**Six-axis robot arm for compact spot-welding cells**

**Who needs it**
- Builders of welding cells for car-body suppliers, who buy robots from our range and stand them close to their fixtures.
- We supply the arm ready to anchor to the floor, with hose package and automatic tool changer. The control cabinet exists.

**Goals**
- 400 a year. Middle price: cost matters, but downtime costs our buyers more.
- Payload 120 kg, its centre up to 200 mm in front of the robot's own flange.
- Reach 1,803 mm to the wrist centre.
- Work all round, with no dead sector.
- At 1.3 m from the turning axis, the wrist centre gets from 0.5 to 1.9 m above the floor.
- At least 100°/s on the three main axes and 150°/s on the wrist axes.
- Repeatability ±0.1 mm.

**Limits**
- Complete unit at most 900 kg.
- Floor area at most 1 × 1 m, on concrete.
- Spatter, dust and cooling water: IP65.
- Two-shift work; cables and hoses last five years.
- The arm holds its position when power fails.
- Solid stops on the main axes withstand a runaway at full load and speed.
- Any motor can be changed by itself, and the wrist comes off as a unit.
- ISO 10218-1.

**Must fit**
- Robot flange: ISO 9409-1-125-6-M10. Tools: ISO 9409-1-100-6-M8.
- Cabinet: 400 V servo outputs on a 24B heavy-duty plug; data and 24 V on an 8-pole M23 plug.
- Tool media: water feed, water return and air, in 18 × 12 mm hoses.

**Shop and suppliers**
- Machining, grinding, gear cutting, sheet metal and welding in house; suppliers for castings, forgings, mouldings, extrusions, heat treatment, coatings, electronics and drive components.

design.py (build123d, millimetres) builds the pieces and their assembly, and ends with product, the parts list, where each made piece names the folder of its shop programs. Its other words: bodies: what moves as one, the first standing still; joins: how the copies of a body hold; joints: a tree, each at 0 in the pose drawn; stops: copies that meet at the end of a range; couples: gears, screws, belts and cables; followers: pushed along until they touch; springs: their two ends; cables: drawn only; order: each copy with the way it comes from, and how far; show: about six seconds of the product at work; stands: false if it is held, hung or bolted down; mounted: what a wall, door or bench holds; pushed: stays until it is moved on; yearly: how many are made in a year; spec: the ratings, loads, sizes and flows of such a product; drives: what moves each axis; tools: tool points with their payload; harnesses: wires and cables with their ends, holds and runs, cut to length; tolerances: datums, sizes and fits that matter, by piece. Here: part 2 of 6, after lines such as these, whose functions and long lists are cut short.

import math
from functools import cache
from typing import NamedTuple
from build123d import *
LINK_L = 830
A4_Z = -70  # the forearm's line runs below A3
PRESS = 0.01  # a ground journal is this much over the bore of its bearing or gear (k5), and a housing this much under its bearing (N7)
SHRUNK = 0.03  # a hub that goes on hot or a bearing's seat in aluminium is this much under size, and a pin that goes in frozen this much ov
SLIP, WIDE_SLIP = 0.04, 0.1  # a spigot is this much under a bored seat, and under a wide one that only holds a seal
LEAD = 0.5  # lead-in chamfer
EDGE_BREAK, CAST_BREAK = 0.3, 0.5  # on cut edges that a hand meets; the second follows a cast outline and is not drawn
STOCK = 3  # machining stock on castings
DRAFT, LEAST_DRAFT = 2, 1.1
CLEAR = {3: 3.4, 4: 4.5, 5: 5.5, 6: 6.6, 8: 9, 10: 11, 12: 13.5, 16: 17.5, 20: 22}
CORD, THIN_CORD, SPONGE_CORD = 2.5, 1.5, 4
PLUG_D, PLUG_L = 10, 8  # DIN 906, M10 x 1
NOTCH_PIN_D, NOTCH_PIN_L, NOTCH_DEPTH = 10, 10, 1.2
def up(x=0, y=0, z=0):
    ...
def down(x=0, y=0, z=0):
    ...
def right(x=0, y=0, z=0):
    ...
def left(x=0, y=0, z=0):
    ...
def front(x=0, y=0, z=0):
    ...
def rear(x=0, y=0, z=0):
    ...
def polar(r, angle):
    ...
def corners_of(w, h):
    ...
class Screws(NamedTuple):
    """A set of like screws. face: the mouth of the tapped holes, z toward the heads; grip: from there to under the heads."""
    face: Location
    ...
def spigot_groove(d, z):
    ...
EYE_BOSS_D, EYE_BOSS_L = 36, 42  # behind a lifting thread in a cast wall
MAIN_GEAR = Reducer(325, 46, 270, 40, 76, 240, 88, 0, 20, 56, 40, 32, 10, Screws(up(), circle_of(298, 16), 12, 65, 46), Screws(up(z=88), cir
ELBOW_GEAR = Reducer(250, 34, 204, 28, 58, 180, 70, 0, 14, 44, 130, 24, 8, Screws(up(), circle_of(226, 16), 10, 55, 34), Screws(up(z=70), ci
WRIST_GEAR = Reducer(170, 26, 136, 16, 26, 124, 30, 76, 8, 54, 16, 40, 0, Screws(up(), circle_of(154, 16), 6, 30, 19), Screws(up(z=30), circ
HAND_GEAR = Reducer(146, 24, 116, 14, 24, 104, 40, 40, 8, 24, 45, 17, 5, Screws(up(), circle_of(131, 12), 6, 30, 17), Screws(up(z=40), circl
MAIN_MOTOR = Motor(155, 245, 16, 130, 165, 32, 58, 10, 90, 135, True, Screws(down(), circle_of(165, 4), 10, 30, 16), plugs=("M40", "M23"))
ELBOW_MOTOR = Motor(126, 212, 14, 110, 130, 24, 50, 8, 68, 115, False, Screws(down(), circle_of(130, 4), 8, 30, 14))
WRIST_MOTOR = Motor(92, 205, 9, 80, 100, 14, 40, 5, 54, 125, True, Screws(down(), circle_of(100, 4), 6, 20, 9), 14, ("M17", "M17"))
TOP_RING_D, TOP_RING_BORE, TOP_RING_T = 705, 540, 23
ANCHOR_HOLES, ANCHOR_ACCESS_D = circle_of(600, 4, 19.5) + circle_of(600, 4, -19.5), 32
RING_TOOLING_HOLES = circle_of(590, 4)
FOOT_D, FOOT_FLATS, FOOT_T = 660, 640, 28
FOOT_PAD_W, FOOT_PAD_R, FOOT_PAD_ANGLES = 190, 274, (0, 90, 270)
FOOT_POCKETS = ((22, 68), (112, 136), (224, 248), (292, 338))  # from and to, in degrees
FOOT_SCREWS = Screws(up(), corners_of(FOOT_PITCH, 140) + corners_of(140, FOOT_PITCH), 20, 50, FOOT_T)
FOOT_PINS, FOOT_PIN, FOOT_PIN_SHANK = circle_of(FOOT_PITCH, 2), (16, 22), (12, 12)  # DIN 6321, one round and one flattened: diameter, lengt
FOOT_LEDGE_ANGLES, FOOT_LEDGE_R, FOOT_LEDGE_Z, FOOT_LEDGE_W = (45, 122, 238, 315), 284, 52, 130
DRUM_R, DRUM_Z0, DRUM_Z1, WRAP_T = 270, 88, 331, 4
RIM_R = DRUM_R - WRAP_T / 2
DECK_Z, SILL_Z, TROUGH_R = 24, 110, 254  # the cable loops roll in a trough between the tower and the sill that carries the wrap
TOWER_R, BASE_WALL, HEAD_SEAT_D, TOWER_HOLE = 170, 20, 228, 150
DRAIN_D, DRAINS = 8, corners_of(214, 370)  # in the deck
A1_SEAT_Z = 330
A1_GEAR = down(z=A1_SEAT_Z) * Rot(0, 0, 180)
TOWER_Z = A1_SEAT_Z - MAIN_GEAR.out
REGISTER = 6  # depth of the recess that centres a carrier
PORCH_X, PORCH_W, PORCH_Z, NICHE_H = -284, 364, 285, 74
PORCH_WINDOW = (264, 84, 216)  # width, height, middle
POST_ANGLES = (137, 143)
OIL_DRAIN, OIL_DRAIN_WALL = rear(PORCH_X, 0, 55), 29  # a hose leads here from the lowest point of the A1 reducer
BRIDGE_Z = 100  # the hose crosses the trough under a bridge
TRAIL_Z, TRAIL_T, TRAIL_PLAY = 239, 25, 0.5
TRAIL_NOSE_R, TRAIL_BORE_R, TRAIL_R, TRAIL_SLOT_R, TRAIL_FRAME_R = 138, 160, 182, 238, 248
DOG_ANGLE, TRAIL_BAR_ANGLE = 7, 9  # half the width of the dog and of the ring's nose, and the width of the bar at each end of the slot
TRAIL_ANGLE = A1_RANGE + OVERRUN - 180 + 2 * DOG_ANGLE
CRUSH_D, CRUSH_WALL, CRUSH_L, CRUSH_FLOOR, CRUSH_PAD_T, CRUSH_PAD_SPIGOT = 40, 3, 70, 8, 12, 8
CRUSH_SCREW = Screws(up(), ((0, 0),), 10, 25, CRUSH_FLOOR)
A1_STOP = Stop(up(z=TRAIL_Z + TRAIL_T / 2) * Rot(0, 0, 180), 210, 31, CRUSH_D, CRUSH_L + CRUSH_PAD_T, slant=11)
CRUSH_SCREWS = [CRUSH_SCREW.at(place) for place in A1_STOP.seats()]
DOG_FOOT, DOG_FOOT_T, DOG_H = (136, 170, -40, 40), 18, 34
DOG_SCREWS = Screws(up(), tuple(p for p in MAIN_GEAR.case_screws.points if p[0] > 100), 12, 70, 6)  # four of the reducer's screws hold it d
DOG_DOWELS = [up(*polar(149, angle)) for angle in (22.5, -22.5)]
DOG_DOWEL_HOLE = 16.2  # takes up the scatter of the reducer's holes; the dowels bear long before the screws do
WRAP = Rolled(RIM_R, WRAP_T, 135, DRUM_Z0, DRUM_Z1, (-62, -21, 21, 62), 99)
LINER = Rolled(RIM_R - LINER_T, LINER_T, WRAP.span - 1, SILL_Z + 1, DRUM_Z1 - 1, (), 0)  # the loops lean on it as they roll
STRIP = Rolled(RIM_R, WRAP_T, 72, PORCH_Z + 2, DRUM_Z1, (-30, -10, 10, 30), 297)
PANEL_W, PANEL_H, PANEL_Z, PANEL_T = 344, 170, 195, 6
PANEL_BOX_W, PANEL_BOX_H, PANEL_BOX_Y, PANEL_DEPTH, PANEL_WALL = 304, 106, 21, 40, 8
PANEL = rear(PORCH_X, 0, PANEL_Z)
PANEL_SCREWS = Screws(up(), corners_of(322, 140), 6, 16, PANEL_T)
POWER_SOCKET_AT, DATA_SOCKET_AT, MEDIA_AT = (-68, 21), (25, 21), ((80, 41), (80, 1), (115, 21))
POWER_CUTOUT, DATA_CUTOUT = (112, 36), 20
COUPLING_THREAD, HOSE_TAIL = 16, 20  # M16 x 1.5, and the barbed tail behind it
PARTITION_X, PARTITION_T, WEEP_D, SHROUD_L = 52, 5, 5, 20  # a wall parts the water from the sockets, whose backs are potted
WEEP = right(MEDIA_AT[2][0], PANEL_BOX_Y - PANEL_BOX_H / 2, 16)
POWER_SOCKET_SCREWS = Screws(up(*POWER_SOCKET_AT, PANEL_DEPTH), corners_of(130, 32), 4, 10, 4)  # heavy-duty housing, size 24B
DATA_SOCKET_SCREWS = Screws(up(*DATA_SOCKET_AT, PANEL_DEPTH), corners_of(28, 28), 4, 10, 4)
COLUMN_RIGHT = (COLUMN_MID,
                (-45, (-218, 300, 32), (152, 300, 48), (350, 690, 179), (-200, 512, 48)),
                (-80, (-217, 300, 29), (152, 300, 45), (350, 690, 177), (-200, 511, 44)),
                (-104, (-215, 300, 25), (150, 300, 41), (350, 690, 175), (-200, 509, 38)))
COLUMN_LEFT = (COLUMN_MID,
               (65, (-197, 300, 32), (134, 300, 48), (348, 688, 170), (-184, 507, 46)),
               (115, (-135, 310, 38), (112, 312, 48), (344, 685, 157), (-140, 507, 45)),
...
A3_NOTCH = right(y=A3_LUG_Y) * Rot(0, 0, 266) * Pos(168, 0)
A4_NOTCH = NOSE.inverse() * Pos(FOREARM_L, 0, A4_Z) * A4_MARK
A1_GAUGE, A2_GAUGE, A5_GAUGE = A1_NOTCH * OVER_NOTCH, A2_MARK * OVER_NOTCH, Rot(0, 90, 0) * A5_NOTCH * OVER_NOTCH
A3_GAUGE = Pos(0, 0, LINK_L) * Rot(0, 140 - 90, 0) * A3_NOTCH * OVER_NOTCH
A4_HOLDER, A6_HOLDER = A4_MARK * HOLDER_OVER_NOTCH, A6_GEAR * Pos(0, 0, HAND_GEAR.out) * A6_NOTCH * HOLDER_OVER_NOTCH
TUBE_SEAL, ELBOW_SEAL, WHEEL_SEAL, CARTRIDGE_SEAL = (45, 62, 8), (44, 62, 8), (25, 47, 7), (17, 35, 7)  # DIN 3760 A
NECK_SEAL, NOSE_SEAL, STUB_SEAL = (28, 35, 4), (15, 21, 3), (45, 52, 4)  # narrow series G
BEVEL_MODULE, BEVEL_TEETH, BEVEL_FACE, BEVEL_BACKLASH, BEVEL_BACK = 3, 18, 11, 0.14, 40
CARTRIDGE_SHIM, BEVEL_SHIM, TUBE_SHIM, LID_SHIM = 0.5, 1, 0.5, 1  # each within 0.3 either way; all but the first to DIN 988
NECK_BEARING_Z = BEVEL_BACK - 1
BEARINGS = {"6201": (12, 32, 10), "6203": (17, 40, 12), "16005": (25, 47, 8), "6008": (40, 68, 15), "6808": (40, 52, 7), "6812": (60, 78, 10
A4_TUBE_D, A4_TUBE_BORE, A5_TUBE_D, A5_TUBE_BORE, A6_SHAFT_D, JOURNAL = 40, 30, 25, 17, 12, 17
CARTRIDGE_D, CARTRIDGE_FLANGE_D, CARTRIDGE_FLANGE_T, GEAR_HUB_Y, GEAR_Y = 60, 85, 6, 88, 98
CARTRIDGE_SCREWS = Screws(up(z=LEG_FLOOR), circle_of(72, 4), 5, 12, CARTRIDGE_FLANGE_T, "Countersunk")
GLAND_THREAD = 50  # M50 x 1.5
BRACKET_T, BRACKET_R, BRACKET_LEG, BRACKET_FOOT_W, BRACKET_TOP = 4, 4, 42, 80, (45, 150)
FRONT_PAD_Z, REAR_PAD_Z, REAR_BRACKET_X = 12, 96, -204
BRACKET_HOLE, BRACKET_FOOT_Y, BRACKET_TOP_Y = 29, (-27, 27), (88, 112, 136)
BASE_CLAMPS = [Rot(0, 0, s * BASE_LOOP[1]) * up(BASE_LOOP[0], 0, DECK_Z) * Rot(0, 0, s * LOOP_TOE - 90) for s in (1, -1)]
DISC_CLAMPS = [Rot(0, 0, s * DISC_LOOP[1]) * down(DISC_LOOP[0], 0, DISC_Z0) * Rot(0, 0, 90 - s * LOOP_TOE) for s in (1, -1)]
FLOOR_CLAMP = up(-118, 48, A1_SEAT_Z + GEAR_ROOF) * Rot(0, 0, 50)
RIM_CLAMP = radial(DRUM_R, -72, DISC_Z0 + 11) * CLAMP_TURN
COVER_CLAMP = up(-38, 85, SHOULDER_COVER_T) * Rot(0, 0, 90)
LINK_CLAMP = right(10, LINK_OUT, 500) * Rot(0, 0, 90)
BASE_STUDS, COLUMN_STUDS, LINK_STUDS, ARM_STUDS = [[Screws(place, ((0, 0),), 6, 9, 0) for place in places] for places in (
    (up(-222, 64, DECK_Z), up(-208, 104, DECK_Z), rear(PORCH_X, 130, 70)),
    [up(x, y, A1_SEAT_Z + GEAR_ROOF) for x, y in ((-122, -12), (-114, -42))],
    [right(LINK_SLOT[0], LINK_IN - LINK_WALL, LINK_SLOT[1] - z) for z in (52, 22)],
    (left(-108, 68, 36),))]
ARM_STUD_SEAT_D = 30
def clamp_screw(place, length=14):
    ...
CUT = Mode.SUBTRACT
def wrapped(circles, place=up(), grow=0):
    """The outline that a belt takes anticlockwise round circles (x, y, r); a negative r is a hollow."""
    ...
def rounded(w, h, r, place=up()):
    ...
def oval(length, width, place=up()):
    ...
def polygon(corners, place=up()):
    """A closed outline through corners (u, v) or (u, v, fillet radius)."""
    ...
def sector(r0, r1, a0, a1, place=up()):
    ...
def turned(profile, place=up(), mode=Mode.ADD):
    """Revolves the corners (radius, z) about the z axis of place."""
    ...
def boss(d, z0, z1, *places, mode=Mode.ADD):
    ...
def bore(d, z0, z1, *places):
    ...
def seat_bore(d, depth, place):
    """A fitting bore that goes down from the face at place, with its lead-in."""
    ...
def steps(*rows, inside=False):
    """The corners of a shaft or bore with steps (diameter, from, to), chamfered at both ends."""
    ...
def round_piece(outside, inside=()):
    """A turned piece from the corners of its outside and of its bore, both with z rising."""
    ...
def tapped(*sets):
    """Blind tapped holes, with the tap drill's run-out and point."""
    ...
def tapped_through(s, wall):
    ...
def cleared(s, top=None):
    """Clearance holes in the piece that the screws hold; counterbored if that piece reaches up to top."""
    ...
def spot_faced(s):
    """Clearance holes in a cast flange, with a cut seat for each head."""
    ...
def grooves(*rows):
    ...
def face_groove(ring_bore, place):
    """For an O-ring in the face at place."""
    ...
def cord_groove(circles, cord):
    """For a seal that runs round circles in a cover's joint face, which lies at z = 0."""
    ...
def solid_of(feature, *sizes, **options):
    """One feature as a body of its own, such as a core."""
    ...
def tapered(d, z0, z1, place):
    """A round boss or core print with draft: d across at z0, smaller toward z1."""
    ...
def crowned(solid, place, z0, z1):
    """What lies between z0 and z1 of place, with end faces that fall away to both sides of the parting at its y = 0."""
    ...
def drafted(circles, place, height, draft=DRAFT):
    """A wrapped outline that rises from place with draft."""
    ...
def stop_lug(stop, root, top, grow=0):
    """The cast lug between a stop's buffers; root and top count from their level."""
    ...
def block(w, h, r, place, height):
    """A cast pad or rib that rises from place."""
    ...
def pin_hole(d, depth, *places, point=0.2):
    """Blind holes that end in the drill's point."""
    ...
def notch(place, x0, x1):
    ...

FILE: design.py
def make_top_ring():
    with BuildPart() as ring:
        boss(TOP_RING_D, -TOP_RING_T, 0)
        bore(TOP_RING_BORE, -TOP_RING_T, 0)
        chamfer(ring.edges().filter_by(GeomType.CIRCLE), EDGE_BREAK)
        tapped_through(FOOT_SCREWS, TOP_RING_T)
        for d, points in ((TOOLING_D, RING_TOOLING_HOLES), (ANCHOR_ACCESS_D, ANCHOR_HOLES), (FOOT_PIN_SHANK[0], FOOT_PINS)):
            bore(d, -TOP_RING_T, 0, *[up(*p) for p in points])
    return ring.part


# ---------------------------------------------------------------- Base
WRAP_MIDDLES = (WRAP.span / 2 + 0.2, -WRAP.span / 2 - 0.2)
WRAP_SCREWS, STRIP_SCREWS = WRAP.screws(*WRAP_MIDDLES), STRIP.screws(180)
RIM_WALL = 12


def foot_pad(angle, z):
    return rounded(120, FOOT_PAD_W, 12, Rot(0, 0, angle) * up(FOOT_PAD_R + 60, 0, z))


def niche(y):
    """Room for a foot screw under the connector box."""
    return rounded(52, NICHE_H, 11, rear(-FOOT_PAD_R, y, FOOT_T + NICHE_H / 2))


def nose_pocket():
    """Room on the tower for the travel of the trailing ring's nose."""
    half = TRAIL_ANGLE + DOG_ANGLE + 3
    with BuildSketch(up(z=TRAIL_Z), mode=Mode.PRIVATE) as pocket:
        add(sector(TRAIL_NOSE_R - 2, TOWER_R + 2, 180 - half, 180 + half))
        fillet(pocket.vertices(), 7)
    return pocket.sketch


@cache
def base_skin():
    """The outside of the base as cast."""
    top = TOWER_Z + REGISTER + STOCK
    with BuildPart() as porch:
        extrude(rounded(150, PORCH_W + 8, 14, up(PORCH_X + 75 - 8, 0, -STOCK)), PORCH_Z + STOCK, taper=LEAST_DRAFT)
        loft([sector(RIM_R - 2 * RIM_WALL, r, POST_ANGLES[1] - 1, 361 - POST_ANGLES[1], up(z=z)) for r, z in ((RIM_R + 0.1, STRIP.z0 - 5), (RIM_R - 0.4, STRIP.z0 + 20))])
        turned([(0, 0), (RIM_R - RIM_WALL - 7, 0), (RIM_R - RIM_WALL + 1, DRUM_Z1 + 1), (0, DRUM_Z1 + 1)], mode=CUT)
        for a0, a1 in (POST_ANGLES, (-POST_ANGLES[1], -POST_ANGLES[0])):
            loft([sector(TROUGH_R - 8, DRUM_R + 6.5, a0 - 1.5, a1 + 1.5, up(z=DECK_Z - 1)), sector(TROUGH_R - 2, DRUM_R, a0, a1, up(z=DRUM_Z1))])
    with BuildPart() as skin:
        turned([(0, -STOCK), (FOOT_D / 2, -STOCK), (FOOT_D / 2 - 1, FOOT_T - 2, 6), (DRUM_R + 8, DRUM_Z0 - 24, 20), (RIM_R + WRAP_T, DRUM_Z0 - 1), (RIM_R, DRUM_Z0 - 1), (RIM_R - 0.5, SILL_Z),
                (TROUGH_R + 1, SILL_Z, 4), (TROUGH_R - 1, DECK_Z, 12), (TOWER_R + 5, DECK_Z, 14), (TOWER_R, top, 4), (0, top)], Rot(0, 0, 45))
        extrude(rounded(FOOT_FLATS, FOOT_FLATS, 20, up(z=-STOCK)), top + 10, taper=DRAFT, mode=Mode.INTERSECT)
        for angle in FOOT_PAD_ANGLES:
            extrude(offset(foot_pad(angle, FOOT_T + STOCK), -STOCK, mode=Mode.PRIVATE), 54, taper=-DRAFT, mode=CUT)
        for angle in FOOT_LEDGE_ANGLES:
            extrude(rounded(40, FOOT_LEDGE_W, 8, Rot(0, 0, angle) * up(FOOT_LEDGE_R + 20, 0, FOOT_LEDGE_Z)), 30, taper=-DRAFT, mode=CUT)
        add(porch.part)
        add(stop_lug(A1_STOP, DECK_Z - 1 - A1_STOP.place.position.Z, A1_STOP.buffer / 2 + 1))
        add(block(40, 52, 6, up(-TOWER_R - 10, 0, DECK_Z - 1), TRAIL_Z - DECK_Z - 4))  # ties the lug to the tower
        add(block(104, 86, 6, up(-TOWER_R - 40, 0, DECK_Z - 1), BRIDGE_Z - DECK_Z + 1))
    return skin.part


@cache
def base_cores():
    """The hollow under deck, tower and porch, and the room behind the connector box with its window."""
    web, hole = TOWER_Z - MAIN_GEAR.carrier_screws.grip - STOCK, TOWER_HOLE / 2
    w, h, z = PORCH_WINDOW
    with BuildPart() as hollow:
        turned([(0, -50), (RIM_R - 2, -50), (RIM_R, -STOCK), (RIM_R - 4, DECK_Z - BASE_WALL), (TOWER_R + 5 - BASE_WALL, DECK_Z - BASE_WALL, 30),
                (TOWER_R - BASE_WALL, web + STOCK + 1, 15), (HEAD_SEAT_D / 2 - 2, web + STOCK + 1), (HEAD_SEAT_D / 2 - 5, web), (hole, web), (hole - 2, TOWER_Z + 50), (0, TOWER_Z + 50)])
        for side in (1, -1):
            corner = [(PORCH_X + 28, side * 122, 16), (PORCH_X + 28, side * 150, 16), (PORCH_X + 44, side * 150, 16)][::-side]
            add([drafted(corner, up(z=-STOCK), height) for height in (SILL_Z - BASE_WALL, -40)])
        add(block(124, 44, 10, up(PORCH_X + OIL_DRAIN_WALL + 61), BRIDGE_Z - BASE_WALL))
        vault = solid_of(turned, [(0, -40), (FOOT_D / 2, -40), (FOOT_D / 2, 3), (RIM_R - 30, DRUM_Z0 - 18), (0, DRUM_Z0 - 18)])
        for a0, a1 in FOOT_POCKETS:
            for r, end in ((TROUGH_R + 16, DRUM_Z0), (TROUGH_R, -33)):
                add(solid_of(loft, [sector(r, FOOT_D / 2 - 16, a0, a1, up(z=-STOCK)), sector(r + 2, FOOT_D / 2 - 18, a0 + 0.5, a1 - 0.5, up(z=end))]) & vault)
    with BuildPart() as room:
        add(drafted([(PORCH_X + 24, 144, 12), (PORCH_X + 24, -144, 12), (-228, -140, 14), (-192, -95, 12), (-192, 95, 12), (-228, 140, 14)], up(z=DECK_Z), PORCH_Z - 14 - DECK_Z, LEAST_DRAFT))
        add(base_skin() & solid_of(boss, FOOT_D, 0, SILL_Z - 2), mode=CUT)
        extrude(rounded(80, 110, 12, up(-202, 0, BRIDGE_Z)), PORCH_Z - BRIDGE_Z, taper=-LEAST_DRAFT, mode=CUT)  # clear of the stop's lug
        add(solid_of(extrude, rounded(w, h, 15, rear(-260, 0, z)), 60) & base_skin())
    return hollow.part, room.part


def make_base():
    with BuildPart() as base:
        add(base_skin())
        add(base_cores(), mode=CUT)
        bore(TOP_RING_D, -2 * STOCK, 0)
        for angle in FOOT_PAD_ANGLES:
            extrude(foot_pad(angle, FOOT_T), 60, mode=CUT)
        extrude(rounded(PORCH_W + 60, 400, 10, rear(PORCH_X, 0, FOOT_T + 200)), 60, mode=CUT)
        for _, y in FOOT_SCREWS.points[1:3]:
            extrude(niche(y), 60, mode=CUT)
        rim, top = TRAIL_BORE_R - TRAIL_PLAY, TOWER_Z + REGISTER
        turned([(0, top), (rim, top), (rim, TRAIL_Z), (TOWER_R + 1, TRAIL_Z), (TOWER_R + 1, top + 10), (0, top + 10)], mode=CUT)
        extrude(nose_pocket(), top - TRAIL_Z, (0, 0, 1), mode=CUT)
        seat_bore(MAIN_GEAR.carrier, REGISTER, up(z=TOWER_Z + REGISTER))
        bore(HEAD_SEAT_D, TOWER_Z - 30, TOWER_Z - MAIN_GEAR.carrier_screws.grip)
        cleared(MAIN_GEAR.carrier_screws.at(A1_GEAR))
        cleared(FOOT_SCREWS)
        bore(DRAIN_D, DECK_Z - BASE_WALL - 1, DECK_Z, *[up(*p) for p in DRAINS])
        tapped(PANEL_SCREWS.at(PANEL), *map(clamp_screw, BASE_CLAMPS), *BASE_STUDS, *CRUSH_SCREWS)
        bore(FOOT_PIN[0], 0, FOOT_T, *[up(*p) for p in FOOT_PINS])
        bore(PLUG_D, -OIL_DRAIN_WALL, 1, OIL_DRAIN)
        pin_hole(NOTCH_PIN_D, NOTCH_PIN_L, A1_NOTCH)
        for s in WRAP_SCREWS + STRIP_SCREWS:
            tapped_through(s, RIM_WALL + 2)
    return base.part


def trailing_outline():
    """The nose and the slot lie toward +x."""
    slot = A1_STOP.angle + TRAIL_ANGLE
    ends = [(Rot(0, 0, s * TRAIL_ANGLE) * A1_STOP.struck(s) * Pos(x, 0)).position for s in (1, -1) for x in (-60, 400)[::s]]
    with BuildSketch(mode=Mode.PRIVATE) as outline:
        Circle(TRAIL_R)
        add(sector(TRAIL_R - 1, TRAIL_FRAME_R, -slot - TRAIL_BAR_ANGLE, slot + TRAIL_BAR_ANGLE))
        add(sector(TRAIL_R, TRAIL_SLOT_R, -90, 90) & polygon([(p.X, p.Y) for p in ends]), mode=CUT)
        Circle(TRAIL_BORE_R, mode=CUT)
        add(sector(TRAIL_NOSE_R, TRAIL_BORE_R + 1, -DOG_ANGLE, DOG_ANGLE))
        fillet(outline.vertices().filter_by(lambda v: abs(v.Y) > 1), 1.5)
    return outline.sketch


def make_trailing_ring():
    with BuildPart() as trailing:
        extrude(trailing_outline(), TRAIL_T, (0, 0, 1))
    return trailing.part


CRUSH_SLEEVE = (steps((CRUSH_D, 0, CRUSH_L)), [(CLEAR[CRUSH_SCREW.m] / 2, 0), *steps((CLEAR[CRUSH_SCREW.m], 0, CRUSH_FLOOR), (CRUSH_D - 2 * CRUSH_WALL, CRUSH_FLOOR, CRUSH_L), inside=True)[2:]])


def make_crush_sleeve():
    with BuildPart() as sleeve:
        round_piece(*CRUSH_SLEEVE)
    return sleeve.part


DOG_TOOTH = (DOG_FOOT[0], TRAIL_BORE_R - 2, -DOG_ANGLE, DOG_ANGLE)


def make_stop_dog():
    with BuildPart() as dog:
        extrude(sector(*DOG_FOOT), DOG_FOOT_T, (0, 0, 1))
        extrude(sector(*DOG_TOOTH), DOG_H, (0, 0, 1))
        cleared(DOG_SCREWS, DOG_FOOT_T)
        bore(DOG_DOWEL_HOLE, 0, DOG_FOOT_T, *DOG_DOWELS)
    return dog.part


def rolled_sheet(sizes, handled=True):
    with BuildPart() as sheet:
        extrude(sector(sizes.r, sizes.r + sizes.t, -sizes.span / 2, sizes.span / 2, up(z=sizes.z0)), sizes.z1 - sizes.z0, (0, 0, 1))
        if handled:
            chamfer(sheet.faces().filter_by(GeomType.CYLINDER).edges(), EDGE_BREAK)
        for s in sizes.screws(0):
            cleared(s)
    return sheet.part


def make_base_wrap():
    return rolled_sheet(WRAP)


def make_glide_liner():
    return rolled_sheet(LINER, handled=False)


def make_rear_strip():
    return rolled_sheet(STRIP)


def cast_cup(rim, rim_t, cup, depth, wall, edge):
    """The outside of a drafted cup on a flange, with stock on its joint face, and its core, which leaves toward -z."""
    with BuildPart() as hollow:
        extrude(wrapped(cup, up(z=-2), -wall), depth - wall + 2, taper=3)
        fillet(hollow.edges().group_by(Axis.Z)[-1], max(edge - wall, 3))
        extrude(wrapped([(x, -y, r) for x, y, r in cup[::-1]], down(z=-2), -wall), 25, taper=3)
    with BuildPart() as casting:
        extrude(wrapped(cup, up(z=-2)), depth + 2, taper=3)
        fillet(casting.edges().group_by(Axis.Z)[-1], edge)
        extrude(wrapped(rim, up(z=-2)), rim_t + 2, taper=3)
        fillet(casting.faces().filter_by(Axis.Z).sort_by(Axis.Z)[-2].inner_wires()[0].edges(), 2)
    return casting.part, hollow.part


PANEL_CUP = [(x, y + PANEL_BOX_Y, 14) for x, y in corners_of(PANEL_BOX_W - 28, PANEL_BOX_H - 28)]


def connector_box_casting():
    rim = [(x, y, 8) for x, y in corners_of(PANEL_W - 16, PANEL_H - 16)]
    skin, core = cast_cup(rim, PANEL_T, PANEL_CUP, PANEL_DEPTH, PANEL_WALL, 5)
    return skin, core - [solid_of(extrude, rounded(PARTITION_T, 2 * PANEL_H, 1, face(PARTITION_X, 0, -2)), PANEL_DEPTH, taper=-3) for face in (up, down)]


def make_connector_box():
    skin, core = connector_box_casting()
    with BuildPart() as box:
        add(skin)
        add(core, mode=CUT)
        split(bisect_by=Plane.XY)
        cord_groove(PANEL_CUP, SPONGE_CORD)
        cleared(PANEL_SCREWS)
        extrude(rounded(*POWER_CUTOUT, 6, up(*POWER_SOCKET_AT)), PANEL_DEPTH, mode=CUT)
        bore(DATA_CUTOUT, 0, PANEL_DEPTH, up(*DATA_SOCKET_AT))
        bore(COUPLING_THREAD, 0, PANEL_DEPTH, *[up(*p) for p in MEDIA_AT])
        bore(WEEP_D, -PANEL_WALL - 3, 1, WEEP)
        tapped_through(POWER_SOCKET_SCREWS, PANEL_WALL)
        tapped_through(DATA_SOCKET_SCREWS, PANEL_WALL)
    return box.part


# ---------------------------------------------------------------- Rotating column
def column_loft(rows, wall=0):
    last = rows[-1][0]
    return solid_of(loft, [wrapped(circles, right(y=y * (1 - wall / abs(last))), -wall) for y, *circles in rows])


@cache
def column_skin():
    """The outside of the column as cast; it parts at y = 0."""
    crown = DRUM_R * math.tan(math.radians(LEAST_DRAFT))
    with BuildPart() as skin:
        add([column_loft(COLUMN_RIGHT), column_loft(COLUMN_LEFT)])
        split(bisect_by=Plane.XY.offset(DISC_Z1 - 6))
        add(crowned(solid_of(boss, 2 * DRUM_R, 0, DISC_Z1 + 20), up(), DISC_Z0 - 2 - crown, DISC_Z1 + crown))
        add(crowned(solid_of(boss, MAIN_BOSS_D, 0, DISC_Z0 + 4), up(), A1_SEAT_Z - 5.5, DISC_Z1))
        hump = solid_of(turned, [(0, DISC_Z0), (MAIN_BOSS_D / 2 - 4, DISC_Z0), (MAIN_GEAR.pilot / 2 + 9, HUMP_Z, 10), (0, HUMP_Z + 6)])
        add(split(hump, Plane.XZ.offset(-CHEEK_Y - 4), mode=Mode.PRIVATE))
        add(tapered(MAIN_BOSS_D + 6, -8, STOCK, A2_GEAR))
        add(stop_lug(A2_STOP, A2_STOP.place.position.Y - CHEEK_Y - 2, A2_STOP.place.position.Y - A2_LUG_Y))
        add(block(BACK_LAND_L, 16, 3, BACK_LAND * Pos(0, -8), -CHEEK_Y))
    return skin.part


@cache
def column_prints():
    """The ways out of the column's hollow: motor wells, reducer bores and cable slot."""
    x, y, w, length = CABLE_SLOT
    bores = [solid_of(turned, [(0, -70), (MAIN_MOTOR.pilot / 2 - STOCK, -70), (MAIN_MOTOR.pilot / 2 - STOCK, -MAIN_GEAR.pilot_l + 1), (MAIN_GEAR.pilot / 2 - STOCK + 1, -MAIN_GEAR.pilot_l + 1),
                               (MAIN_GEAR.pilot / 2 - STOCK - 2, 45), (0, 52)], p) for p in (A1_GEAR * Rot(0, 0, 20), A2_GEAR)]
    return [solid_of(extrude, wrapped(A1_WELL, up(z=480)), 330), drafted([(cx, -cz, r + 2) for cx, cz, r in A2_WELL], left(y=90), 140, 1.5), *bores,
            solid_of(extrude, rounded(w, length, w / 2 - 1, up(x, y, DISC_Z0 - 45)), 90)]


@cache
def column_room():
    """The column's hollow, with the walls that carry the two motors, and bosses behind stop, oil ways, eyebolt and recess."""
    x, y, z, w, h = NAME_PLATE
    with BuildPart() as room:
        add([column_loft(COLUMN_RIGHT, COLUMN_WALL), column_loft(COLUMN_LEFT, COLUMN_WALL)])
        split(bisect_by=Plane.XY.offset(DISC_Z1 + 8))
        for place in (A1_GEAR, A2_GEAR):
            turned([(0, 0), (MAIN_BOSS_D / 2 - 3, 0), (MAIN_BOSS_D / 2 - 5, -40), (MAIN_GEAR.pilot / 2 + 8, -GEAR_ROOF), (MAIN_MOTOR_FACE_D / 2 - 1, -GEAR_ROOF),
                    (MAIN_MOTOR_FACE_D / 2 - 4, -MAIN_MOTOR_BACK - STOCK), (0, -MAIN_MOTOR_BACK - STOCK)], place, CUT)
        add(stop_lug(A2_STOP, A2_STOP.place.position.Y - CHEEK_Y - COLUMN_WALL - 8, 0, 14), mode=CUT)
        bore(28, -A2_PLUG_WALL, 0, *A2_PLUGS)
        bore(EYE_BOSS_D, -EYE_BOSS_L, 0, COLUMN_EYES[0].face)
        extrude(rounded(w + 20, h + 44, 20, rear(x + 10, y, z - 12)), 30, mode=CUT)  # down to the disc, which feeds it
        extrude(wrapped(A2_WELL, right(y=100), 12), -120, mode=CUT)  # collar of the A2 well
    return room.part


def make_rotating_column():
    x, y, z, w, h = NAME_PLATE
    with BuildPart() as column:
        add(column_skin())
        add(column_room(), mode=CUT)
        add(column_prints(), mode=CUT)
        turned([(0, 300), (DRUM_R + 5, 300), (DRUM_R + 5, DISC_Z0), (MAIN_BOSS_D / 2 - 2, DISC_Z0), (MAIN_BOSS_D / 2 - 2, A1_SEAT_Z), (0, A1_SEAT_Z)], mode=CUT)
        bore(MAIN_BOSS_D + 10, 0, 10, A2_GEAR)
        for place in (A1_GEAR, A2_GEAR):
            seat_bore(MAIN_GEAR.pilot, MAIN_GEAR.pilot_l + 2, place)
            bore(MAIN_MOTOR.pilot, -MAIN_MOTOR_BACK, 0, place)
            bore(MAIN_MOTOR_FACE_D, -MAIN_MOTOR_BACK - 6, -MAIN_MOTOR_BACK, place)
            tapped(MAIN_GEAR.case_screws.at(place))
            tapped_through(MAIN_MOTOR.screws.at(place * Pos(0, 0, -MAIN_MOTOR_BACK)), 20)
        extrude(rounded(w, h, 12, rear(x, y, z)), 20, mode=CUT)
        extrude(oval(*DUCT_WINDOW[:2], JUNCTION_PLATE * DUCT_WINDOW[2]), -COLUMN_WALL - 2, mode=CUT)
        tapped(*A2_STOP.studs(), *map(clamp_screw, DISC_CLAMPS), clamp_screw(RIM_CLAMP), *COLUMN_EYES)
        for s in (JUNCTION_SCREWS.at(JUNCTION_PLATE), clamp_screw(FLOOR_CLAMP), *COLUMN_STUDS):
            tapped_through(s, COLUMN_WALL + 2)
        tapped(BOARD_POSTS.at(BOARD_BOX), BOX_SCREWS.at(BOARD_BOX))
        bore(GLAND_THREAD, -COLUMN_WALL - 1, 1, COLUMN_GLAND, SUPPLY_GLAND)
        bore(BOARD_GLAND_THREAD, -COLUMN_WALL - 1, 1, BOARD_GLAND)
        bore(PLUG_D, -GEAR_ROOF_T - 1, 1, A1_FILLER)
        bore(PLUG_D, -PLUG_THREAD_L, 2, *A2_PLUGS)
        pin_hole(PLUG_D - 1, A2_PLUG_WALL, *A2_PLUGS, point=TWIST_DRILL_POINT)
        bore(MAIN_GAUGE.m, -MAIN_GAUGE.tip, 0, A1_GAUGE)
        pin_hole(NOTCH_PIN_D, NOTCH_PIN_L, A2_NOTCH)
    return column.part


BOX_CUP = [(s * (BOX_L - BOX_W) / 2, 0, BOX_W / 2) for s in (1, -1)]
JUNCTION_CUP = [*BOX_CUP, DUCT[0]]
JUNCTION_COVER_SCREWS = BOX_SCREWS._replace(points=tuple(tuple(Vector(x, y) + Vector(polar(r + 7, a)))[:2] for (x, y, r), angles in zip(JUNCTION_CUP, ((-50, 75), (120,), (165, 280))) for a in angles))


def junction_outline():
    return wrapped(JUNCTION_CUP, grow=BOX_RIM) - oval(*DUCT_WINDOW)


def make_junction_plate():
    with BuildPart() as plate:
        extrude(junction_outline(), JUNCTION_T)
        cleared(JUNCTION_SCREWS)
        for s in (JUNCTION_COVER_SCREWS, PAIR_SCREWS):
            tapped_through(s.at(up(z=JUNCTION_T)), JUNCTION_T)
    return plate.part


def junction_cover_casting():
    """An oval box and the duct that leads its cables to the column's window, on one flange."""
    rim = [(x, y, r + BOX_RIM) for x, y, r in JUNCTION_CUP]
    box, duct = [cast_cup(rim, BOX_RIM_T, cup, depth, BOX_WALL, 16) for cup, depth in ((BOX_CUP, BOX_DEPTH), (DUCT, DUCT_DEPTH))]
    return box[0] + duct[0], box[1] + duct[1]


def make_junction_cover():
    skin, core = junction_cover_casting()
    with BuildPart() as cover:
        add(skin)
        add(core, mode=CUT)
        split(bisect_by=Plane.XY)
        cord_groove(JUNCTION_CUP, SPONGE_CORD)
        spot_faced(JUNCTION_COVER_SCREWS)
    return cover.part


def oval_cover_casting():
    return cast_cup([(x, y, r + BOX_RIM) for x, y, r in BOX_CUP], BOX_RIM_T, BOX_CUP, BOX_DEPTH, BOX_WALL, 16)


def make_oval_cover():
    skin, core = oval_cover_casting()
    with BuildPart() as cover:
        add(skin)
        add(core, mode=CUT)
        split(bisect_by=Plane.XY)
        cord_groove(BOX_CUP, SPONGE_CORD)
        spot_faced(BOX_SCREWS)
    return cover.part


# ---------------------------------------------------------------- Link arm
LINK_HUBS = ((MAIN_GEAR, right(y=A2_SEAT_Y), SHOULDER_OPENING, SHOULDER_COVER_SCREWS), (ELBOW_GEAR, right(0, A3_SEAT_Y, LINK_L), ELBOW_OPENING, ELBOW_COVER_SCREWS))


def link_outline(y, shoulder, waist, elbow, grow=0):
    return wrapped([(0, 0, shoulder), (waist + WAIST_R, WAIST_Z, -WAIST_R), (0, LINK_L, elbow), (-waist - WAIST_R, WAIST_Z, -WAIST_R)], right(y=y), grow)


def link_lug(y0, y1, grow=0):
    x, z, r, *_ = LINK_LUG
    return drafted([(x, z, r + grow), (0.4 * x, 0.4 * z, 2.4 * r + grow)], right(y=y0), y0 - y1)


@cache
def link_skin():
    """The outside of the link arm as cast; it parts at its inner face."""
    with BuildPart() as skin:
        loft([link_outline(*row) for row in LINK_ROWS])
        for s, angle in LINK_EARS:
            tip = A2_STOP.r + A2_STOP.buffer / 2
            add(drafted([(150, s * 8, 8), (tip - 8, s * 8, 8), (tip - 14, s * 24, 8), (140, s * 90, 8)][::s], right(y=LINK_IN) * Rot(0, 0, angle), EAR_H, LEAST_DRAFT))
        for place, r, height in ((A3_PIN, 28, A3_PIN_LUG_H), (A3_GAUGE, 16, 23)):
            x, _, z = place.position
            add(drafted([(x, z, r), (0.6 * x, z, r + 14)], right(y=LINK_IN), height))
        add(link_lug(*LINK_LUG[3:]))
    return skin.part


@cache
def link_prints():
    """The bells over the two reducers with their hand holes, and the harness's slot."""
    x, z, w, length = LINK_SLOT
    prints = [drafted([(x, z + s * (length - w) / 2, w / 2 + 1) for s in (-1, 1)], right(y=LINK_OUT + 20), 55)]
    for gear, place, opening, _ in LINK_HUBS:
        mouth, top, web = place.position.Y - LINK_IN, place.position.Y - LINK_OUT, gear.out + gear.carrier_screws.grip + STOCK
        heads = gear.flange + gear.case_screws.m + 3
        bell = gear.d / 2 + (5 if mouth < gear.flange else 0)
        prints.append(solid_of(turned, [(0, mouth - 40), (bell - 1, mouth - 40), (bell + 1, mouth), (bell - 1, heads, 3), (gear.pilot / 2 + 8, heads + 2), (gear.pilot / 2 + 4, gear.out - REGISTER - STOCK),
                                        (gear.carrier / 2 - STOCK, gear.out - REGISTER - STOCK), (gear.carrier / 2 - STOCK - 1, gear.out - STOCK), (WEB_HOLE / 2, gear.out - STOCK), (WEB_HOLE / 2, web),
                                        (opening / 2 - STOCK + 1, web), (opening / 2 - STOCK - 2, top + 35), (0, top + 35)], place))
    return prints

@cache
def link_room():
    """The link arm's hollow."""
    levels = (LINK_IN - LINK_WALL, LINK_ROWS[1][0], LINK_ROWS[2][0] + 6, LINK_OUT + LINK_WALL)
    with BuildPart() as room:
        loft([link_outline(y, *row[1:], -wall) for y, row, wall in zip(levels, LINK_ROWS, (LINK_WALL, LINK_WALL, LINK_WALL - 1, 5))])
        bore(MAIN_GEAR.d + 38, 0, 200, LINK_HUBS[0][1])
        bore(ELBOW_GEAR.d + 28, 0, ELBOW_GEAR.out + ELBOW_GEAR.carrier_screws.grip + STOCK, LINK_HUBS[1][1])
        bore(EYE_BOSS_D, -EYE_BOSS_L, 0, LINK_EYE.face)
    return room.part


def make_link_arm():
    with BuildPart() as link:
        add(link_skin())
        add(link_room(), mode=CUT)
        add(link_prints(), mode=CUT)
        for gear, place, opening, cover_screws in LINK_HUBS:
            bore(gear.pilot + 6, gear.nose - 2, gear.out - REGISTER, place)
            seat_bore(gear.carrier, REGISTER, place * down(z=gear.out - REGISTER))
            heads = gear.out + gear.carrier_screws.grip
            turned([(WEB_BOSS_D / 2, heads), (opening / 2, heads), (opening / 2, 200), (WEB_BOSS_D / 2, 200)], place, CUT)
            bore(TOOLING_D, gear.out, heads + STOCK, *[place * Pos(*p) for p in TOOLING_HOLES])
            cleared(gear.carrier_screws.at(place))
            tapped(cover_screws.at(right(0, LINK_OUT, place.position.Z)))
        seat_bore(A3_STOP.pin - SHRUNK, A3_PIN_SUNK, A3_PIN)
        bore(MAIN_GAUGE.m, -MAIN_GAUGE.tip, 0, A2_GAUGE, A3_GAUGE)
        bore(GAUGE_WELL_D, 0, 20, A2_GAUGE)
        tapped(LINK_EYE)
        for s in (clamp_screw(LINK_CLAMP), *LINK_STUDS):
            tapped_through(s, LINK_WALL + 1)
        bore(GLAND_THREAD, -LINK_WALL - 1, 1, LINK_GLAND)
    return link.part


def make_shoulder_cover():
    with BuildPart() as cover:
        boss(SHOULDER_COVER_D, 0, SHOULDER_COVER_T)
        cleared(SHOULDER_COVER_SCREWS)
        tapped_through(clamp_screw(COVER_CLAMP), SHOULDER_COVER_T)
    return cover.part


def make_elbow_cover():
    with BuildPart() as cover:
        boss(ELBOW_COVER_D, 0, ELBOW_COVER_T)
        cleared(ELBOW_COVER_SCREWS)
    return cover.part


# ---------------------------------------------------------------- Forearm
ELBOW_BORE_L = ELBOW_GEAR.pilot_l + SEAL_PLATE_GAP + SEAL_PLATE_T
ELBOW_LEDGE = A3_GEAR * Pos(0, 0, -ELBOW_BORE_L)
BRACKETS = ((ARM_NOSE, -1, FRONT_PAD_Z), (REAR_BRACKET_X, 1, REAR_PAD_Z))  # x of the web's outer face, the way its legs point, pad height
FOOT_SCREW_SETS = [Screws(up(x + way * BRACKET_HOLE, 0, z), tuple((0, y) for y in BRACKET_FOOT_Y), 8, 16, BRACKET_T, "Button") for x, way, z in BRACKETS]


def bracket_pad(x, way, z):
    return rounded(BRACKET_LEG + 12, 160, 12, up(x + way * (BRACKET_LEG / 2 - 3), 0, z))


def arm_section(x, half, z0, z1, r):
    """A rounded box with a slight ridge at the parting, for draft."""
    fall = half * math.tan(math.radians(1.5))
    return polygon([(0, z0), (half, z0 + fall, r), (half, z1 - fall, r), (0, z1), (-half, z1 - fall, r), (-half, z0 + fall, r)], front(x))


@cache
def forearm_skin():
    """The outside of the forearm housing as cast; it parts at y = 0."""
    with BuildPart() as skin:
        add(crowned(solid_of(loft, [arm_section(*row) for row in ARM_ROWS]), front() * Rot(0, 0, 90), ARM_REAR - STOCK + 0.1, ARM_NOSE + STOCK - 0.1))
        turned([(0, A3_SEAT_Y - STOCK), (ELBOW_R - 2, A3_SEAT_Y - STOCK), (ELBOW_R, 0), (ELBOW_R - 2, 38, 40), (A3_PAD_D / 2, A3_MOTOR_Y + STOCK), (0, A3_MOTOR_Y + STOCK)], left() * Rot(0, 0, 90))
        add(stop_lug(A3_STOP, A3_STOP.place.position.Y, A3_STOP.place.position.Y - A3_LUG_Y))
        for x, way, z in BRACKETS:
            extrude(rounded(BRACKET_LEG - 2, 44, 5, right(x + way * (BRACKET_LEG / 2 + 1), 0, z + STOCK - 22)), BRACKET_FOOT_W / 2 + 1, both=True, taper=DRAFT)
    return skin.part


@cache
def forearm_prints():
    _, half, z0, z1, r = ARM_ROOM[0]
    return [solid_of(extrude, arm_section(ARM_REAR, half - 0.5, z0 + 0.7, z1 - 0.5, r - 0.5), -45), solid_of(boss, NOSE_BORE - 2 * STOCK, -50, 45, NOSE),
            tapered(ELBOW_GEAR.pilot - 2 * STOCK + 1, STOCK - ELBOW_BORE_L, 40, A3_GEAR), tapered(LEDGE_HOLE, -54, 0, A3_GEAR), tapered(ELBOW_MOTOR.pilot - 2 * STOCK + 1, A3_PAD_T + 4, -40, A3_MOTOR)]


@cache
def forearm_room():
    """The forearm's hollow, with the bulkhead that carries the A4 tube."""
    with BuildPart() as room:
        loft([arm_section(*row) for row in ARM_ROOM])
        turned([(0, -40), (ELBOW_R - 13, -40), (ELBOW_R - 13, 32, 30), (A3_PAD_D / 2 - 4, 62), (0, 62)], left() * Rot(0, 0, 90))
        bore(2 * ELBOW_R - 2, -38, 10, A3_GEAR)
        bore(ELBOW_GEAR.pilot + 18, -ELBOW_BORE_L - LEDGE_T, 0, A3_GEAR)
        bore(A3_PAD_D + 10, -10, A3_PAD_T, A3_MOTOR)
        with Locations((BULKHEAD_X - STOCK, 0, -50)):
            Box(BULKHEAD_T + STOCK, 200, 400, align=(Align.MIN, Align.CENTER, Align.CENTER), mode=CUT)
        boss(BULKHEAD_HOLE, -10, BULKHEAD_T + 10, front(BULKHEAD_X, 0, A4_Z))
    return room.part


def make_forearm_housing():
    _, od, width = BEARINGS["6008"]
    with BuildPart() as arm:
        add(forearm_skin())
        add(forearm_room(), mode=CUT)
        add(forearm_prints()[1:], mode=CUT)
        bore(400, 0, 10, MOTOR_PLATE, NOSE)
        bore(2 * ELBOW_R, 0, 10, A3_GEAR)
        bore(A3_PAD_D + 20, -10, 0, A3_MOTOR)
        seat_bore(ELBOW_GEAR.pilot, ELBOW_BORE_L, A3_GEAR)
        seat_bore(ELBOW_MOTOR.pilot, A3_PAD_T, left(y=A3_MOTOR_Y))
        seat_bore(NOSE_BORE, NOSE_SPIGOT_L + 2, NOSE)
        bore(WHEEL_ROOM_D, -WHEEL_ROOM_L, 0, MOTOR_PLATE)
        extrude(retainer_outline(2, BULKHEAD), 10, mode=CUT)
        seat_bore(od - SHRUNK, width, BULKHEAD)
        seat_bore(TUBE_SEAL[1], BULKHEAD_SEAL_L - width, BULKHEAD * Pos(0, 0, -width))
        for bracket in BRACKETS:
            extrude(bracket_pad(*bracket), 30, mode=CUT)
        tapped(ELBOW_GEAR.case_screws.at(A3_GEAR), NOSE_SCREWS.at(NOSE), MOTOR_PLATE_SCREWS.at(MOTOR_PLATE), *FOOT_SCREW_SETS, *ARM_STUDS, RETAINER_SCREWS.at(BULKHEAD), *A3_STOP.studs())
        bore(ARM_STUD_SEAT_D, 0, 5, ARM_STUDS[0].face)
        bore(PLUG_D, -ARM_WALL, 2, *ARM_PLUGS)
        pin_hole(NOTCH_PIN_D, NOTCH_PIN_L, A3_NOTCH)
        tapped_through(ELBOW_MOTOR.screws.at(A3_MOTOR), A3_PAD_T + 1)
        tapped_through(SEAL_PLATE_SCREWS.at(ELBOW_LEDGE), LEDGE_T + 1)
        bore(DOWEL_D, -DOWEL_L / 2 - 2, 0, *[MOTOR_PLATE * Pos(*p) for p in MOTOR_PLATE_DOWELS], NOSE * NOSE_DOWEL)
    return arm.part


def retainer_outline(grow=0, place=up()):
    with BuildSketch(place, mode=Mode.PRIVATE) as outline:
        Circle(RETAINER_D / 2 + grow)
        SlotOverall(*[size + 2 * grow for size in RETAINER_BAR], rotation=90)
    return outline.sketch


def make_bearing_retainer():
    with BuildPart() as plate:
        extrude(retainer_outline(), RETAINER_T)
        bore(RETAINER_HOLE, 0, RETAINER_T)
        cleared(RETAINER_SCREWS)
    return plate.part


MOTOR_SEATS = [down(0, k * MOTOR_PITCH, MOTOR_PLATE_T) for k in (1, -1, 0)]  # A4, A5, A6
MOTOR_PLATE_CORD = [circle for s in (1, -1) for circle in ((5 * s, 101 * s, 50.5), (-5 * s, 101 * s, 50.5), (0, 0, WHEEL_ROOM_D / 2 + 4))]  # 8 clear of the cast opening


def motor_plate_outline():
    _, half, z0, z1, r = ARM_ROWS[0]
    return rounded(2 * half, z1 - z0, r)


def make_motor_plate():
    with BuildPart() as plate:
        extrude(motor_plate_outline(), MOTOR_PLATE_T)
        chamfer(plate.edges().filter_by(Axis.Z, reverse=True), EDGE_BREAK)
        for place in MOTOR_SEATS:
            seat_bore(WRIST_MOTOR.pilot, MOTOR_PLATE_T, place * down())
            tapped_through(WRIST_MOTOR.screws.at(place), MOTOR_PLATE_T)
        cord_groove(MOTOR_PLATE_CORD, THIN_CORD)
        cleared(MOTOR_PLATE_SCREWS)
        bore(DOWEL_D, 0, MOTOR_PLATE_T, *[up(*p) for p in MOTOR_PLATE_DOWELS])
    return plate.part


WRIST_SEAL_Z, NOSE_GROOVE = NOSE_SCREWS.grip - TUBE_SEAL[2] - 1, spigot_groove(NOSE_BORE, -NOSE_SPIGOT_L / 2)
WRIST_HOUSING = (steps((NOSE_BORE - SLIP, -NOSE_SPIGOT_L, 0), (WRIST_HOUSING_D, 0, WRIST_SEAM), (WRIST_HOUSING_D + 4, WRIST_SEAM, WRIST_SEAM + 1), (WRIST_GEAR.d, WRIST_HOUSING_L - 26, WRIST_HOUSING_L)),
                 steps((BULKHEAD_HOLE, -NOSE_SPIGOT_L, WRIST_SEAL_Z), (TUBE_SEAL[1], WRIST_SEAL_Z, NOSE_SCREWS.grip), (WRIST_ROOM_D, NOSE_SCREWS.grip, WRIST_HOUSING_L - 18),
                       (WRIST_GEAR.pilot, WRIST_HOUSING_L - 18, WRIST_HOUSING_L), inside=True))


def make_wrist_housing():
    with BuildPart() as housing:
        round_piece(*WRIST_HOUSING)
        grooves(NOSE_GROOVE)
        face_groove(NOSE_RING, down())
        cleared(NOSE_SCREWS)
        bore(DOWEL_D, 0, DOWEL_L / 2 + 2, NOSE_DOWEL)
        tapped(WRIST_GEAR.case_screws.at(up(z=WRIST_HOUSING_L)))
        bore(PLUG_D, (WRIST_ROOM_D - WRIST_HOUSING_D) / 2 - 1, 1, *WRIST_PLUGS)
        pin_hole(NOTCH_PIN_D, NOTCH_PIN_L, A4_NOTCH)
    return housing.part


# ---------------------------------------------------------------- Wrist
LEGS = ((left(), LEFT_LEG), (right(), RIGHT_LEG))
A4_CARRIER_SCREWS = WRIST_GEAR.carrier_screws._replace(face=front(FORK_REAR), length=30, grip=16)
A5_CARRIER_SCREWS = WRIST_GEAR.carrier_screws._replace(points=tuple(p for p in WRIST_GEAR.carrier_screws.points if p[0] > -45)).at(A5_GEAR)  # none under the idler
HOLDER_PAD, HOLDER_SEAT_D = (32, 26, 4, A4_HOLDER * Pos(58, 0)), 50


def leg_circles(leg, grow=0):
    (x0, r0), (x1, r1), (x2, r2) = leg
    return [(x, 0, r + grow) for x, r in ((x0, r0), (x1, r1), (x2, r2), (x1, r1))]


def leg_cover_screws(leg):
    (x0, r0), (x1, r1), (x2, r2) = [(x, r - LEG_SCREW_IN) for x, r in leg]
    points = [(x0 + dx, dy) for dx, dy in (polar(r0, 135), polar(r0, 225))] + [(x1, -r1), *[polar(r2, a) for a in (-75, 0, 75)], (x1, r1)]
    return Screws(up(), tuple(points), 5, 16, LEG_COVER_T, "Countersunk")


@cache
def fork_skin():
    """The outside of the fork as cast; it parts at z = 0."""
    with BuildPart() as skin:
        for side, leg in LEGS:
            (x0, r0), (x1, r1), (x2, r2) = leg
            root, belly = ((x0 + 12, r0 + 15), (x1, r1 + 9), (x2, r2 + 6)), ((x0 + 5, r0 + 8), (x1, r1 + 5), (x2, r2 + 4))
            sections = [wrapped(leg_circles(row), side * Pos(0, 0, y)) for row, y in ((root, 20), (belly, LEG_IN), (leg, LEG_OUT + STOCK + 1))]
            add(crowned(solid_of(loft, sections), side, 0, LEG_OUT + STOCK))
        gap = [(NECK_FRONT + STOCK + 14, 15 - LEG_IN, 14), (120, 15 - LEG_IN, 14), (120, LEG_IN - 13, 14), (NECK_FRONT + STOCK + 14, LEG_IN - 13, 14)]
        add([drafted(gap, up(), height, -LEAST_DRAFT) for height in (120, -120)], mode=CUT)
        x0, x1 = FORK_REAR - FORK_SKIRT - STOCK, NECK_FRONT + STOCK + 1
        neck = solid_of(turned, [(0, x0 - 1), (NECK_D / 2 - 1, x0 - 1), (NECK_D / 2 + 1, FORK_REAR + 35, 200), (NECK_FRONT_D / 2, x1 + 1), (0, x1 + 1)], front())
        add([crowned(neck, front(), x0, x1), crowned(solid_of(boss, WRIST_GEAR.carrier, 0, LEG_FLOOR, left()), left(), LEG_IN - STOCK, LEG_OUT)])
        add(block(*HOLDER_PAD[:3], HOLDER_PAD[3] * Pos(0, 0, -10), 10 + STOCK))
        add(block(26, 21, 4, down(0, A5_GAUGE.position.Y + 11.5, -50), 38))  # ear for the A5 gauge cartridge
        add(block(80, CASE_ACCESS_D + 5, 7, down(NECK_FRONT - 20, 0, NECK_D / 2 + 2), NECK_D / 2 - CASE_ACCESS.position.Z + 1), mode=CUT)  # mouth of the access hole
    return skin.part


@cache
def fork_cores():
    """The bevel chamber in the neck, and the gear pockets of both legs."""
    floor = FORK_REAR + A4_CARRIER_SCREWS.grip + STOCK
    chamber = solid_of(turned, [(0, FORK_REAR - 40), (16, FORK_REAR - 40), (16, floor), (CHAMBER_D / 2 + 0.5, floor), (CHAMBER_D / 2 + 0.5, NECK_FRONT - LID_LIP),
                                (CHAMBER_D / 2 - 1.6, NECK_FRONT - LID_LIP + STOCK), (CHAMBER_D / 2 - 1.6, NECK_FRONT + 45), (0, NECK_FRONT + 45)], front())
    return [chamber, *[solid_of(extrude, wrapped(leg_circles(leg, -LEG_WALL - 2), side * Pos(0, 0, LEG_FLOOR + STOCK)), 55) for side, leg in LEGS]]


def make_wrist_fork():
    _, od, width = BEARINGS["16005"]
    floor = LEFT_APEX - NECK_BEARING_Z
    with BuildPart() as fork:
        add(fork_skin())
        add(fork_cores(), mode=CUT)
        bore(NECK_D + 10, FORK_SKIRT, 10, rear(FORK_REAR))
        bore(WRIST_GEAR.carrier, 0, 10, rear(FORK_REAR))
        bore(LID_D + 2, 0, 20, front(NECK_FRONT))
        seat_bore(CHAMBER_D, LID_LIP, front(NECK_FRONT))
        bore(od + 30, 0, STOCK, front(floor))
        seat_bore(od - PRESS, width, front(floor))
        seat_bore(NECK_SEAL[1], 2 * NECK_SEAL[2] + 2, front(floor - width))
        cleared(A4_CARRIER_SCREWS, A4_CARRIER_SCREWS.grip + STOCK)
        tapped(LID_SCREWS.at(front(NECK_FRONT)))
        bore(PLUG_D, -26, 3, NECK_PLUG)
        bore(CASE_ACCESS_D, FORK_REAR - NECK_FRONT - 10, 0, CASE_ACCESS)
        for relief in NECK_RELIEFS:
            extrude(oval(*relief), 10, mode=CUT)
        bore(HOLDER_SEAT_D, 0, 10, HOLDER_PAD[3])
        tapped(HOLDER_SCREWS.at(A4_HOLDER))
        bore(MAIN_GAUGE.m, -MAIN_GAUGE.tip, 0, A5_GAUGE)
        for side, leg in LEGS:
            bore(600, LEG_OUT, LEG_OUT + 10, side)
            extrude(wrapped(leg_circles(leg, -LEG_WALL), side * Pos(0, 0, LEG_FLOOR)), 30, mode=CUT)
            seat_bore(CARTRIDGE_D, LEG_FLOOR - 45, side * Pos(leg[0][0], 0, LEG_FLOOR))
            seat_bore(JOURNAL, 14, side * Pos(leg[1][0], 0, LEG_FLOOR))
            tapped(leg_cover_screws(leg).at(side * Pos(0, 0, LEG_OUT)), CARTRIDGE_SCREWS.at(side * Pos(leg[0][0], 0)))
        seat_bore(CARTRIDGE_D, 14, right(y=-LEG_FLOOR))
        tapped_through(CARTRIDGE_SCREWS.at(right()), 14)
        seat_bore(WRIST_GEAR.recess, 16, left(y=LEG_FLOOR))
        bore(WRIST_GEAR.carrier + 4, LEG_IN - 8, LEG_IN, left())
        cleared(A5_CARRIER_SCREWS)
    return fork.part


def leg_cover(leg, cap):
    with BuildPart() as cover:
        extrude(wrapped(leg_circles(leg, 1)), LEG_COVER_T)
        chamfer(cover.edges().group_by(Axis.Z)[-1], COVER_EDGE)
        chamfer(cover.edges().group_by(Axis.Z)[0], EDGE_BREAK)
        if cap:
            turned([(0, 0), (CAP_D / 2, 0), (CAP_D / 2, LEG_COVER_T + CAP_H - CAP_EDGE), (CAP_D / 2 - CAP_EDGE, LEG_COVER_T + CAP_H), (0, LEG_COVER_T + CAP_H)])
            bore(CAP_DISH[0], -CAP_DISH[1], 0, up(z=LEG_COVER_T + CAP_H))
            chamfer(cover.edges().group_by(Axis.Z)[-1].sort_by(SortBy.RADIUS)[0], EDGE_BREAK)
        bore(SHAFT_RELIEF[0], 0, SHAFT_RELIEF[1], *[up(x) for x, _ in leg[::2]])
        bore(PLUG_D, -LEG_COVER_T, 0, LEG_PLUG)
        cord_groove(leg_circles(leg, -LEG_CORD_IN), THIN_CORD)
        cleared(leg_cover_screws(leg))
    return cover.part


def make_left_cover():
    return leg_cover(LEFT_LEG, cap=True)


def make_right_cover():
    return leg_cover(RIGHT_LEG, cap=False)


LID_SEAT = RIGHT_APEX + BEVEL_BACK + LID_SHIM - NECK_FRONT  # where the inner shaft's bearing starts
LID_R, LID_GROOVE = (CHAMBER_D - SLIP) / 2, spigot_groove(CHAMBER_D, -LID_SPIGOT_L / 2)
LID_H, LID_CAP_D, LID_CAP_T = 20, 25, 5  # a press sleeve reaches the bearing's inner ring through the lid, and a cap then shuts the hole
NECK_LID = ([(LID_R - LEAD, -LID_SPIGOT_L), (LID_R, LEAD - LID_SPIGOT_L), (LID_R, 0), (LID_D / 2, 0), (LID_D / 2, LID_T), (58, LID_T), (24, LID_H)],
            [(32, -LID_SPIGOT_L), (29, LID_SEAT), (16 + LEAD, LID_SEAT), (16 - SHRUNK / 2, LID_SEAT + LEAD), (16 - SHRUNK / 2, LID_SEAT + 10),
             (LID_CAP_D / 2, LID_SEAT + 10), (LID_CAP_D / 2, LID_H - LEAD), (LID_CAP_D / 2 + LEAD, LID_H)])


def make_neck_lid():
    with BuildPart() as lid:
        round_piece(*NECK_LID)
        grooves(LID_GROOVE)
        cleared(LID_SCREWS)
        with Locations(*[Rot(0, 0, turn) * Pos(0, y, z) for turn in (0, 180) for y, z in (A5_PAD[0], (LID_FLAT, 0))]):
            Box(LID_D, LID_D / 2, 20, align=(Align.CENTER, Align.MIN, Align.MIN), mode=CUT)
    return lid.part


def make_wrist_buffer():
    with BuildPart() as pad:
        extrude(polygon(A5_PAD), A5_PAD_W)
    return pad.part


def holder_outline():
    return rounded(HOLDER_L, HOLDER_W, 6, up(HOLDER_L / 2 - HOLDER_NOSE))


def make_gauge_holder():
    with BuildPart() as holder:
        extrude(holder_outline(), HOLDER_T)
        bore(WRIST_GAUGE.m, 0, HOLDER_T)
        cleared(HOLDER_SCREWS)
    return holder.part


NOTCH_PIN = (NOTCH_PIN_D + SHRUNK, -NOTCH_PIN_L, 0)


def make_notch_pin():
    with BuildPart() as pin:
        round_piece(steps(NOTCH_PIN))
        notch(up(), -NOTCH_PIN_D, NOTCH_PIN_D)
    return pin.part


@cache
def tilting_skin():
    """The outside of the tilting body as cast; it parts at z = 0."""
    y0, y1, x1, r = TILT_RIGHT - STOCK, A5_GEAR.position.Y + STOCK, A6_SEAT_X + STOCK, WRIST_GEAR.d / 2 + 1
    drum = solid_of(turned, [(0, y0 - 1), (54, y0 - 1), (r, -30, 60), (r, y1 + 1), (0, y1 + 1)], left() * Rot(0, 0, 180))
    nose = solid_of(turned, [(0, 10), (48, 10), (50, 62, 30), (HAND_GEAR.d / 2, 106, 25), (HAND_GEAR.d / 2, x1 + 1), (0, x1 + 1)], front())
    with BuildPart() as skin:
        add([crowned(drum, left(), y0, y1), crowned(nose, front(), 0, x1)])
        add([block(x1 - 40, 44, 4, face((x1 + 40) / 2, y0 + 22), 12) for face in (up, down)])  # rib for the A5 notch and the A6 gauge
    return skin.part
